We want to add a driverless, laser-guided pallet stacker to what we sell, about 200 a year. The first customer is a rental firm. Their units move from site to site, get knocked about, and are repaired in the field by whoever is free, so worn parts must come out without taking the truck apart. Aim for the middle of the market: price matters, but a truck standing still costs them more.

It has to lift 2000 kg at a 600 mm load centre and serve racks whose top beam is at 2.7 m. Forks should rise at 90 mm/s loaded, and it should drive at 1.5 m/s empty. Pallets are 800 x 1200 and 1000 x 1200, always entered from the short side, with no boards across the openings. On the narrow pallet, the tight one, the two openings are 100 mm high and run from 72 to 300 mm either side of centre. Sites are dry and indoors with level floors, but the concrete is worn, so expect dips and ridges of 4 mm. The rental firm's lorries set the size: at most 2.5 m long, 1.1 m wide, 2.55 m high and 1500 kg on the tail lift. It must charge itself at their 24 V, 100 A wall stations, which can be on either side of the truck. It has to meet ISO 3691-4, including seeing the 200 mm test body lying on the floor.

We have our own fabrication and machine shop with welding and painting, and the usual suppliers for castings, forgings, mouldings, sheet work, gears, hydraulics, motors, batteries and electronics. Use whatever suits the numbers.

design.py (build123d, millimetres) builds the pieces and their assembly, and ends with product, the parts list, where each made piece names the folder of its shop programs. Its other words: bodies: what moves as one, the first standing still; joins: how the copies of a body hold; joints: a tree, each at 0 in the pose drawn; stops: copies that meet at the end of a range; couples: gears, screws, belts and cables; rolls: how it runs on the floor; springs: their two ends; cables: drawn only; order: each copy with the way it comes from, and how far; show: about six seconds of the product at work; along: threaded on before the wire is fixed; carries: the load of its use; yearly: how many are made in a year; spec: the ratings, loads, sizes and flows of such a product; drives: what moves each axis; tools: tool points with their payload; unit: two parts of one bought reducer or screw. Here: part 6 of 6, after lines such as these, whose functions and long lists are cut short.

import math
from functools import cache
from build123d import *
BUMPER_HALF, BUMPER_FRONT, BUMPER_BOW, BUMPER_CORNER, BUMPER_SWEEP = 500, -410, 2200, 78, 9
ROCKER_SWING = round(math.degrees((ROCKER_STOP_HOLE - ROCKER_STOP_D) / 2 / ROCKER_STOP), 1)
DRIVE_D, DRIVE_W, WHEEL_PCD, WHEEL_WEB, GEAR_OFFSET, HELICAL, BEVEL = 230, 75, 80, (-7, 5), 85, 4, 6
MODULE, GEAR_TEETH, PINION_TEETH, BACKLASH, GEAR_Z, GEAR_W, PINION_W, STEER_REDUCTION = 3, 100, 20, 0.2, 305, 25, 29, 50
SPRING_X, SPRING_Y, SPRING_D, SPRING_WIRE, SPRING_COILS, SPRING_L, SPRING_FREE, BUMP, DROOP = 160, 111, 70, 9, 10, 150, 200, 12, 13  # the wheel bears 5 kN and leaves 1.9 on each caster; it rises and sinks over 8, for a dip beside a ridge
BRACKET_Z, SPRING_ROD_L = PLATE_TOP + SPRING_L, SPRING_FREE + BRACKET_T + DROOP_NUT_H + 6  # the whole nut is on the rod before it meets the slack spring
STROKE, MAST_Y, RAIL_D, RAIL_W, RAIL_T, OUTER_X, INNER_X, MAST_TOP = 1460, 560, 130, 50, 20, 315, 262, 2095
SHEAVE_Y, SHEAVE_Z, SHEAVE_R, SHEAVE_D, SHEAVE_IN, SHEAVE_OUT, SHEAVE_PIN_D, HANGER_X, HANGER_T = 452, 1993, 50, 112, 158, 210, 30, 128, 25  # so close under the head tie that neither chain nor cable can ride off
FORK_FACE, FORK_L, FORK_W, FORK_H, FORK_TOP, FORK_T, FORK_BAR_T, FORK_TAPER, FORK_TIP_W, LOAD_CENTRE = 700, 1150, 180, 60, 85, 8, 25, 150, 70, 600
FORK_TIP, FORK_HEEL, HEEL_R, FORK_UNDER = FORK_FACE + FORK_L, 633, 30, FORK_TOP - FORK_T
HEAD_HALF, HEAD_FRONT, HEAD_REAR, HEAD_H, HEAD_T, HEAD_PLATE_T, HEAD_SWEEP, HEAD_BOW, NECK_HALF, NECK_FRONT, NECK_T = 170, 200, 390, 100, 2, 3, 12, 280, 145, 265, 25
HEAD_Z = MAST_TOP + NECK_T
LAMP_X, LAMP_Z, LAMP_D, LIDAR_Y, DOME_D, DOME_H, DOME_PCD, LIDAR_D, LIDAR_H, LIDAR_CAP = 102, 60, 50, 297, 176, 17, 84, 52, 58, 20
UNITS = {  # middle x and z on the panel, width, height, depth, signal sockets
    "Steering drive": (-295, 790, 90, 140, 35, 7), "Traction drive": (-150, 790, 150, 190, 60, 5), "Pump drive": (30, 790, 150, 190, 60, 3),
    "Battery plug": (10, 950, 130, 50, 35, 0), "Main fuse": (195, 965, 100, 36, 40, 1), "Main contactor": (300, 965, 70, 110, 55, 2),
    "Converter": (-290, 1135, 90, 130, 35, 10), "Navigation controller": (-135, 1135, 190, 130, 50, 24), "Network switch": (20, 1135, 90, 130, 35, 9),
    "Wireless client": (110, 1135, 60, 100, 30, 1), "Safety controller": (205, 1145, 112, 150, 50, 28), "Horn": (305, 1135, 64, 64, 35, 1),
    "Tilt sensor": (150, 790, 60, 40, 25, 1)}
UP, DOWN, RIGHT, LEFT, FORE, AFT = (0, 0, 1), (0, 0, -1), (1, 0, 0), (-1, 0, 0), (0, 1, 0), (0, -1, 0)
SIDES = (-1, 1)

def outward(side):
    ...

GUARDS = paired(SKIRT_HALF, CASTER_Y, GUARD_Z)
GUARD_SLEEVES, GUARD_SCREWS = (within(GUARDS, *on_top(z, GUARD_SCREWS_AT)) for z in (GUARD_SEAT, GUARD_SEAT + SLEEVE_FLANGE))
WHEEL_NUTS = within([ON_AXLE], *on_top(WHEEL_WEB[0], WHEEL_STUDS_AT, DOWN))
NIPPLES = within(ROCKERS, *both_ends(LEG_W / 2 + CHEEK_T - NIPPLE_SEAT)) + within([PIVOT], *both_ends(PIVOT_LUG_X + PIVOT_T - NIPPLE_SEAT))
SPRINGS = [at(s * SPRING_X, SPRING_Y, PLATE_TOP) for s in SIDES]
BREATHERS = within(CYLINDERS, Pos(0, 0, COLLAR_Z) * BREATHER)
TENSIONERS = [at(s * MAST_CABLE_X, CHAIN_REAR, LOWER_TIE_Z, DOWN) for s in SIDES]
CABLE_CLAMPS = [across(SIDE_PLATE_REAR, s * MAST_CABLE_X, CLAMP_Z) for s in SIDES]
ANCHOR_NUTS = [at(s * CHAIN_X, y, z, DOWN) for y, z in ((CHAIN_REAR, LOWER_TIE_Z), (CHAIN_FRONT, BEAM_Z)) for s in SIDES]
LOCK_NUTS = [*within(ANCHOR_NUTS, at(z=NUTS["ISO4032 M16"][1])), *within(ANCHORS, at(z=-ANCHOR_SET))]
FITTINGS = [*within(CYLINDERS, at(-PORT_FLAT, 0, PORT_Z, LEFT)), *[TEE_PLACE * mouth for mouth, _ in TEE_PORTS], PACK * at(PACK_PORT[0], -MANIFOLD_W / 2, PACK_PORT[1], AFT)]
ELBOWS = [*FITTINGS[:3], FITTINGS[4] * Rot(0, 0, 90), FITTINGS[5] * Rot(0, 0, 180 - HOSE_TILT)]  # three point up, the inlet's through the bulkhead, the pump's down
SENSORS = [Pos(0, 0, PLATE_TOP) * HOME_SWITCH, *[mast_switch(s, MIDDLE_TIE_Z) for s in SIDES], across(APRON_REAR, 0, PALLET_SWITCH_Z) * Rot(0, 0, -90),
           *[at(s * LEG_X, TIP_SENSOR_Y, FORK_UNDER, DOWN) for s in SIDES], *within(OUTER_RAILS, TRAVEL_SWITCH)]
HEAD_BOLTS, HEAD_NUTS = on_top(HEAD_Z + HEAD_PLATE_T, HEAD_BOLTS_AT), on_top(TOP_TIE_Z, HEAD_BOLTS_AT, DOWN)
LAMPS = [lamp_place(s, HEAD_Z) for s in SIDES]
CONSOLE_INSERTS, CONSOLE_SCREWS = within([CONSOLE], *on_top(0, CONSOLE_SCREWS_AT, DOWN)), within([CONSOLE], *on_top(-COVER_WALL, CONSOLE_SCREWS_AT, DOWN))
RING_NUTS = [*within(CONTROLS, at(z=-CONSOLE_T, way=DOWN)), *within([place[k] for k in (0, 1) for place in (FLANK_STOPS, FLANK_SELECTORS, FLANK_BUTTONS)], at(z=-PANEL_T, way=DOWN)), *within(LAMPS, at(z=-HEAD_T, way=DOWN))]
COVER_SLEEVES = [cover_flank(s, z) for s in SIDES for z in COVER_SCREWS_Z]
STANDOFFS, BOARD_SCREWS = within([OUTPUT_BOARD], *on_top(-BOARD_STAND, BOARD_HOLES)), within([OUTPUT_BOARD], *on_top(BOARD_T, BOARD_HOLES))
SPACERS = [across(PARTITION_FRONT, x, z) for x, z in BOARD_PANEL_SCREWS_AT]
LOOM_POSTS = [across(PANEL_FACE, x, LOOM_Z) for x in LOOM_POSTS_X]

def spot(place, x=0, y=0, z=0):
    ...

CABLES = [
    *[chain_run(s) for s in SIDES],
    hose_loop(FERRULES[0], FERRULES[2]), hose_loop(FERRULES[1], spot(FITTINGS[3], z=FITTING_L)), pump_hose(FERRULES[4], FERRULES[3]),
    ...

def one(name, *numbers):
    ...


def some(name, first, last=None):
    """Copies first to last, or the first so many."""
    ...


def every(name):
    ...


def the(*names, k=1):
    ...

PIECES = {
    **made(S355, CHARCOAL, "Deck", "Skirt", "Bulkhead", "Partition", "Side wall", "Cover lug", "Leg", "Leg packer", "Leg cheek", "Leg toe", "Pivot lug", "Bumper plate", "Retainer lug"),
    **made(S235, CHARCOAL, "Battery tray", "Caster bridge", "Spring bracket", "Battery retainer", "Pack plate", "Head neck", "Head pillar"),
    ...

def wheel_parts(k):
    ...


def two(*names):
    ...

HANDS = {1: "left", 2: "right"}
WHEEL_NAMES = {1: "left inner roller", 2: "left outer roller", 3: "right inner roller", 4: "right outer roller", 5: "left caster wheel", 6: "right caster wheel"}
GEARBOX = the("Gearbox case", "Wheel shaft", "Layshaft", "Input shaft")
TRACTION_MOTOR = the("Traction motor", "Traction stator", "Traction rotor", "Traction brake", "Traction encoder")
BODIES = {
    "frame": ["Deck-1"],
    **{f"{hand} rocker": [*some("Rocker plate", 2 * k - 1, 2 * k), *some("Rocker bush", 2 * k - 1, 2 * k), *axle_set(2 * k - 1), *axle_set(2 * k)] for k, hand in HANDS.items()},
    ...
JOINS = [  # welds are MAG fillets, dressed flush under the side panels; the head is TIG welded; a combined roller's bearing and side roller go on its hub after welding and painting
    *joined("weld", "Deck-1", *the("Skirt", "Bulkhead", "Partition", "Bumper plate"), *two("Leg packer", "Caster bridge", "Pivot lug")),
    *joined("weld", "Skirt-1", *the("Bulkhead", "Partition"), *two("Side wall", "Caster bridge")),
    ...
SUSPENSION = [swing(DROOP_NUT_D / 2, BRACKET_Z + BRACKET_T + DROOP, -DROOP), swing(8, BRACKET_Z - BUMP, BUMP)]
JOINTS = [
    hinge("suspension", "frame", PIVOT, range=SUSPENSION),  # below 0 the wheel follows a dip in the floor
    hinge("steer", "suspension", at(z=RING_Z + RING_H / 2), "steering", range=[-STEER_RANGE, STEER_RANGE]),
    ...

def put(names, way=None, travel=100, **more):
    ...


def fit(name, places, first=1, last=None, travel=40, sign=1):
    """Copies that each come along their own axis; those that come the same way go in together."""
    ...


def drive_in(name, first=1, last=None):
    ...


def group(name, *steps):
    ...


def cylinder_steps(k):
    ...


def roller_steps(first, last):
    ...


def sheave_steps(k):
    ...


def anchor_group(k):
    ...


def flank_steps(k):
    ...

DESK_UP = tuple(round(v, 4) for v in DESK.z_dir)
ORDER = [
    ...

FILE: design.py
    group("drive unit", put(GEARBOX), put("Drive wheel-1", LEFT, 150), *fit("Wheel nut", WHEEL_NUTS), put("Steering gear-1", UP), put(the("Slewing inner", "Slewing outer"), UP), *drive_in("Inner ring screw"),
          put("@drive plate", UP, 280), *drive_in("Outer ring screw"), put("Sensor-1", UP, 30), *drive_in("Sensor screw", 1, 2), put(TRACTION_MOTOR, UP), put("Stop arm-1", RIGHT), *drive_in("Motor screw"), *drive_in("Arm screw"),
          put("@steering motor", UP, 130), *drive_in("Reducer screw"), put(two("Spring seat"), UP, 20), put(two("Spring rod"), UP, 40),
          put(two("Drive spring"), UP, SPRING_ROD_L), put(two("Spring bracket"), UP, 100), put(two("Droop nut"), UP, 80),  # on the bench the nuts draw the springs down
          put("Cable bracket-1", UP, 50), *drive_in("Cable bracket screw"), put("Conduit gland-1", UP, 20), put("Gland nut-1", DOWN, 20)),
    put("@drive unit", UP, 1350), put(two("Pivot shim"), DOWN, 60), put("Pivot pin-1", RIGHT, 210), *drive_in("Pivot screw"), *fit("Grease nipple", NIPPLES, 5, 6, 14), *drive_in("Bracket screw"),

    group("outer mast", put("Mast foot-1"), put(two("Outer rail"), UP), put("Lower tie-1", AFT, 280), put("Middle tie-1", AFT, 280), put(two("Cylinder lug"), UP), put("Top tie-1", UP),
          put(two("Tower post"), FORE, 60), put(the("Cable rail", "Cable guard"), FORE, 60), put("Tee block-1", UP), *drive_in("Tee screw"), *fit("Hose fitting", FITTINGS[2:5], travel=20),
          put("Energy chain-1", FORE, 40), *drive_in("Energy chain screw"),
          put("Height encoder-1", UP), *drive_in("Foot screw", 1, 2),
          put(one("Sensor", 2, 3), DOWN, 30), *drive_in("Sensor screw", 3, 6), *fit("Sensor", SENSORS, 7, 8), *drive_in("Sensor screw", 13, 16)),
    put("@outer mast", UP, 200), put(some("Washer", 4), UP, 20), *drive_in("Foot bolt"), put(some("Mast washer", 4), AFT, 60), put(every("Mast bolt"), AFT, 80), put(some("Mast shim", 4), UP, 60),
    *[step for k in HANDS for step in cylinder_steps(k)], *drive_in("Cylinder screw"),
    *[step for k in HANDS for step in (group(f"steady {k}", put(f"Steady screw-{k}"), put(f"Steady nut-{k}", outward(3 - 2 * k), 50)), put(f"@steady {k}", outward(2 * k - 3), 50))],
    *fit("Burst valve", FITTINGS[:2], travel=20), *fit("Hose elbow", ELBOWS, 1, 3, 14), put("Hose elbow-4", path=[[10, 0, 0], [0, 45, 0]]), put("Hose end-1", UP, 14), *fit("Breather", BREATHERS, travel=10),
    *[anchor_group(k) for k in range(1, 5)], put(["@anchor 1"], UP, 80), put(["@anchor 2"], UP, 80), *fit("Anchor nut", ANCHOR_NUTS, 1, 2), *fit("Lock nut", LOCK_NUTS, 1, 2),
    *fit("Cable tensioner", TENSIONERS, travel=20),

    *[group(f"fork {k}", put(f"Fork top-{k}"), put(f"Fork bar-{2 * k - 1}", LEFT), put(f"Fork bar-{2 * k}", RIGHT), put(f"Fork nose-{k}", DOWN)) for k in HANDS],
    group("carriage", put("Apron-1"), put(["@fork 1"], FORE, 80), put(["@fork 2"], FORE, 80), put(two("Carriage side"), AFT), put("Anchor beam-1", AFT, 220), put("Carriage bar-1", UP),
          *roller_steps(5, 8), put(["Pallet camera-1", "Sensor-4"], AFT, 40), put(["Sensor hub-1", "Wire eye-1", "Sensor-5", "Sensor-6"], DOWN, 40), *drive_in("Foot screw", 3, 6), *drive_in("Sensor screw", 7, 12),
          put(["@anchor 3"], UP, 90), put(["@anchor 4"], UP, 90), *fit("Anchor nut", ANCHOR_NUTS, 3, 4), *fit("Lock nut", LOCK_NUTS, 3, 4), *fit("Cable clamp", CABLE_CLAMPS, travel=12)),
    group("inner mast", put("Head tie-1"), put(two("Sheave hanger", "Sheave cheek"), DOWN), put(two("Rod seat"), DOWN), put(two("Inner rail"), FORE), put(two("Inner tie"), AFT), *roller_steps(1, 4),
          *sheave_steps(1), *sheave_steps(2), *drive_in("Stop screw", 3, 4), put("@carriage", DOWN, 650), *drive_in("Stop screw", 1, 2)),
    put("@inner mast", UP, 2150), *drive_in("Rod screw"), *drive_in("Hoist screw"),

    put(the("Tee grommet", "Hose grommet"), AFT, 14),
    group("power pack", put("Pump manifold-1"), put("Oil tank-1", DOWN), *drive_in("Tank screw"), put("Pump motor-1", UP), *drive_in("Tie screw"),
          put("Pack plate-1", FORE), *drive_in("Pack screw"), put("Hose fitting-4", AFT, 20), put("Hose elbow-5", AFT, 14)),
    put("@power pack", UP, 1100), *drive_in("Pack plate screw"), put(two("Bulkhead grommet", "Partition grommet"), AFT, 20),
    group("electrical panel", put("Electrical panel-1"), put(the(*UNITS), AFT), *drive_in("Unit screw"), put(the("Plus bar", "Minus bar", "Fuse link"), AFT, 30), *drive_in("Bar screw"),
          *fit("Board standoff", STANDOFFS, travel=10), put("Output board-1", AFT, 20), *drive_in("Board screw")),
    *fit("Panel spacer", SPACERS, travel=15), put("@electrical panel", UP, 700), *drive_in("Spacer screw"), put("Lead grommet-1", AFT, 40),
    *fit("Loom post", LOOM_POSTS, travel=12), put("Loom rail-1", AFT), *drive_in("Loom screw"), put("Eye grommet-1", UP, 15), put("Conduit gland-2", UP, 20), put("Gland nut-2", DOWN, 20),
    put("Battery-1", UP, 1100), put(two("Battery retainer"), UP, 520), put(every("Retainer screw"), UP, 540),

    put("Head neck-1", UP),
    group("head", put("Head floor-1"), put(some("Head pillar", 4), UP), put("Head front-1", UP), put("Head back-1", UP), *fit("Head lamp", LAMPS), *fit("Ring nut", RING_NUTS, 13, 14)),
    put("@head", UP), *drive_in("Head screw"), *drive_in("Head bolt"), *fit("Head nut", HEAD_NUTS, travel=20),
    group("head lid", put("Lidar dome-1"), put(the("Navigation lidar", "Lidar cap"), UP), *drive_in("Lidar screw"), put("Head lid-1", DOWN), *drive_in("Dome screw")),
    put("@head lid", UP), *drive_in("Head lid screw"),
    put(the("Safety edge", "Edge rail"), AFT, 320), *drive_in("Bumper bolt"), put("Deck grommet-1", UP, 20),
    *[put(the("Corner scanner", "Scanner optics", k=k), outward(2 * k - 3), 120) for k in HANDS], *[put([f"Rear lidar-{k}", f"Scanner optics-{k + 2}"], UP, 60) for k in HANDS], *drive_in("Scanner screw"),

    *flank_steps(1), *flank_steps(2), *drive_in("Panel screw"),
    group("console", put("Console-1"), *fit("Console insert", CONSOLE_INSERTS, travel=10), put(the("Touchscreen", "Screen glass"), DESK_UP, 50), *drive_in("Screen screw"), put("Stop legend-1", DESK_UP, 20),
          put([*the("Stop button", "Selector", "Start button"), *some("Push button", 3)], DESK_UP, 50), *fit("Ring nut", RING_NUTS, 1, 6)),
    group("front cover", put("Front cover-1"), *fit("Cover sleeve", COVER_SLEEVES, travel=10), put("@console", DESK_UP), *drive_in("Console screw"), put("Indicator bezel-1", AFT, 30), put("Indicator lens-1", AFT, 20),
          put("Indicator board-1", FORE, 20), *drive_in("Indicator screw")),
    put("@front cover", AFT, 450), *drive_in("Cover screw"), *fit("Caster guard", GUARDS, travel=60), *fit("Guard sleeve", GUARD_SLEEVES, travel=50), *drive_in("Guard screw"), put("Lid-1", UP, 50), *drive_in("Lid screw")]

STEER_RATIO = GEAR_TEETH // PINION_TEETH


def lifted(mm):
    """The lift's travel, with the turn that the chains give the sheaves."""
    return {"lift": mm, **{f"{hand} sheave": round(math.degrees(mm / SHEAVE_R)) for hand in HANDS.values()}}


product = {
    "name": "Laser-guided pallet stacker, 2000 kg",
    "yearly": 200,
    "pieces": PIECES,
    "bodies": BODIES,
    "joins": JOINS,
    "joints": JOINTS,
    "stops": [
        {"joint": "lift", "at": 0, "between": ["Piston-1", "Cylinder base-1"]}, {"joint": "lift", "at": STROKE, "between": ["Piston-1", "Cylinder gland-1"]},
        {"joint": "suspension", "at": SUSPENSION[0], "between": ["Droop nut-1", "Spring bracket-1"]},  # the rods' shoulders end the other way
        *[{"joint": f"{hand} rocker", "at": s * ROCKER_SWING, "between": the("Rocker plate", "Rocker stop", k=2 * k)} for k, hand in HANDS.items() for s in SIDES]],
    "couples": [
        {"follows": "carriage", "drive": "lift", "ratio": 1, "cable": True},
        {"follows": "pinion", "drive": "steer", "ratio": -STEER_RATIO, "between": ["Steering pinion-1", "Steering gear-1"]},
        {"follows": "steering rotor", "drive": "pinion", "ratio": STEER_REDUCTION, "between": ["Steering rotor-1", "Steering shaft-1"], "unit": True},
        {"follows": "layshaft", "drive": "traction", "ratio": BEVEL, "between": ["Layshaft-1", "Wheel shaft-1"], "unit": True},
        {"follows": "traction rotor", "drive": "layshaft", "ratio": -HELICAL, "between": ["Input shaft-1", "Layshaft-1"], "unit": True}],
    "drives": [  # 4.8 N m x 24 x 0.92; 1.27 N m x 250 x 0.85; two bores of 45 at 170 and 180 bar
        {"joint": "traction", "by": the("Traction stator", "Traction rotor"), "rated": 105, "peak": 315, "speed": 775, "brake": True},
        {"joint": "steer", "by": the("Steering motor", "Steering rotor"), "rated": 270, "peak": 540, "speed": 60},
        {"joint": "lift", "by": the("Cylinder tube", "Piston rod"), "rated": 54000, "peak": 57000, "speed": 45, "brake": True}],  # both cylinders push, and shut valves are the brake
    "tools": [{"on": "Fork top-1", "at": [0, FORK_FACE + LOAD_CENTRE, FORK_TOP], "payload_kg": 2000}],
    "springs": [{"copy": f"Drive spring-{k}", "from": ["suspension", list(SPRINGS[k - 1].position)], "to": ["frame", list(spot(SPRINGS[k - 1], z=SPRING_L))]} for k in HANDS],
    "rolls": {"along": [0, 1, 0], "wheels": [["traction", "Drive wheel-1"], *[[name, wheel_parts(k)[1]] for k, name in WHEEL_NAMES.items()]], "driven_by": "traction"},
    "cables": CABLES,
    "order": ORDER,
    "carries": [{"on": two("Fork top"), "newtons": 19620}],
    "show": [
        {"move": {"traction": -450}, "seconds": 1.2}, {"move": lifted(140), "seconds": 0.5}, {"move": {"traction": 0}, "seconds": 1.2},
        {"move": {"steer": 90, "left caster": 75, "right caster": 105}, "seconds": 0.7}, {"move": {"steer": 0, "left caster": 0, "right caster": 0}, "seconds": 0.7},
        {"move": lifted(STROKE), "seconds": 1.8}, {"move": {"traction": -300}, "seconds": 0.8}, {"move": lifted(STROKE - 80), "seconds": 0.3}, {"move": {"traction": 0}, "seconds": 0.8}, {"move": lifted(0), "seconds": 1.2}],
    "spec": {"grams": 1350000,
             "size": [2 * BUMPER_HALF, FORK_TIP - BUMPER_FRONT, HEAD_Z + HEAD_H + DOME_H + LIDAR_H], "volts": 24, "ip": 20,
             "loads": [{"in": "Cylinder tube-1", "bar": 180}]}}
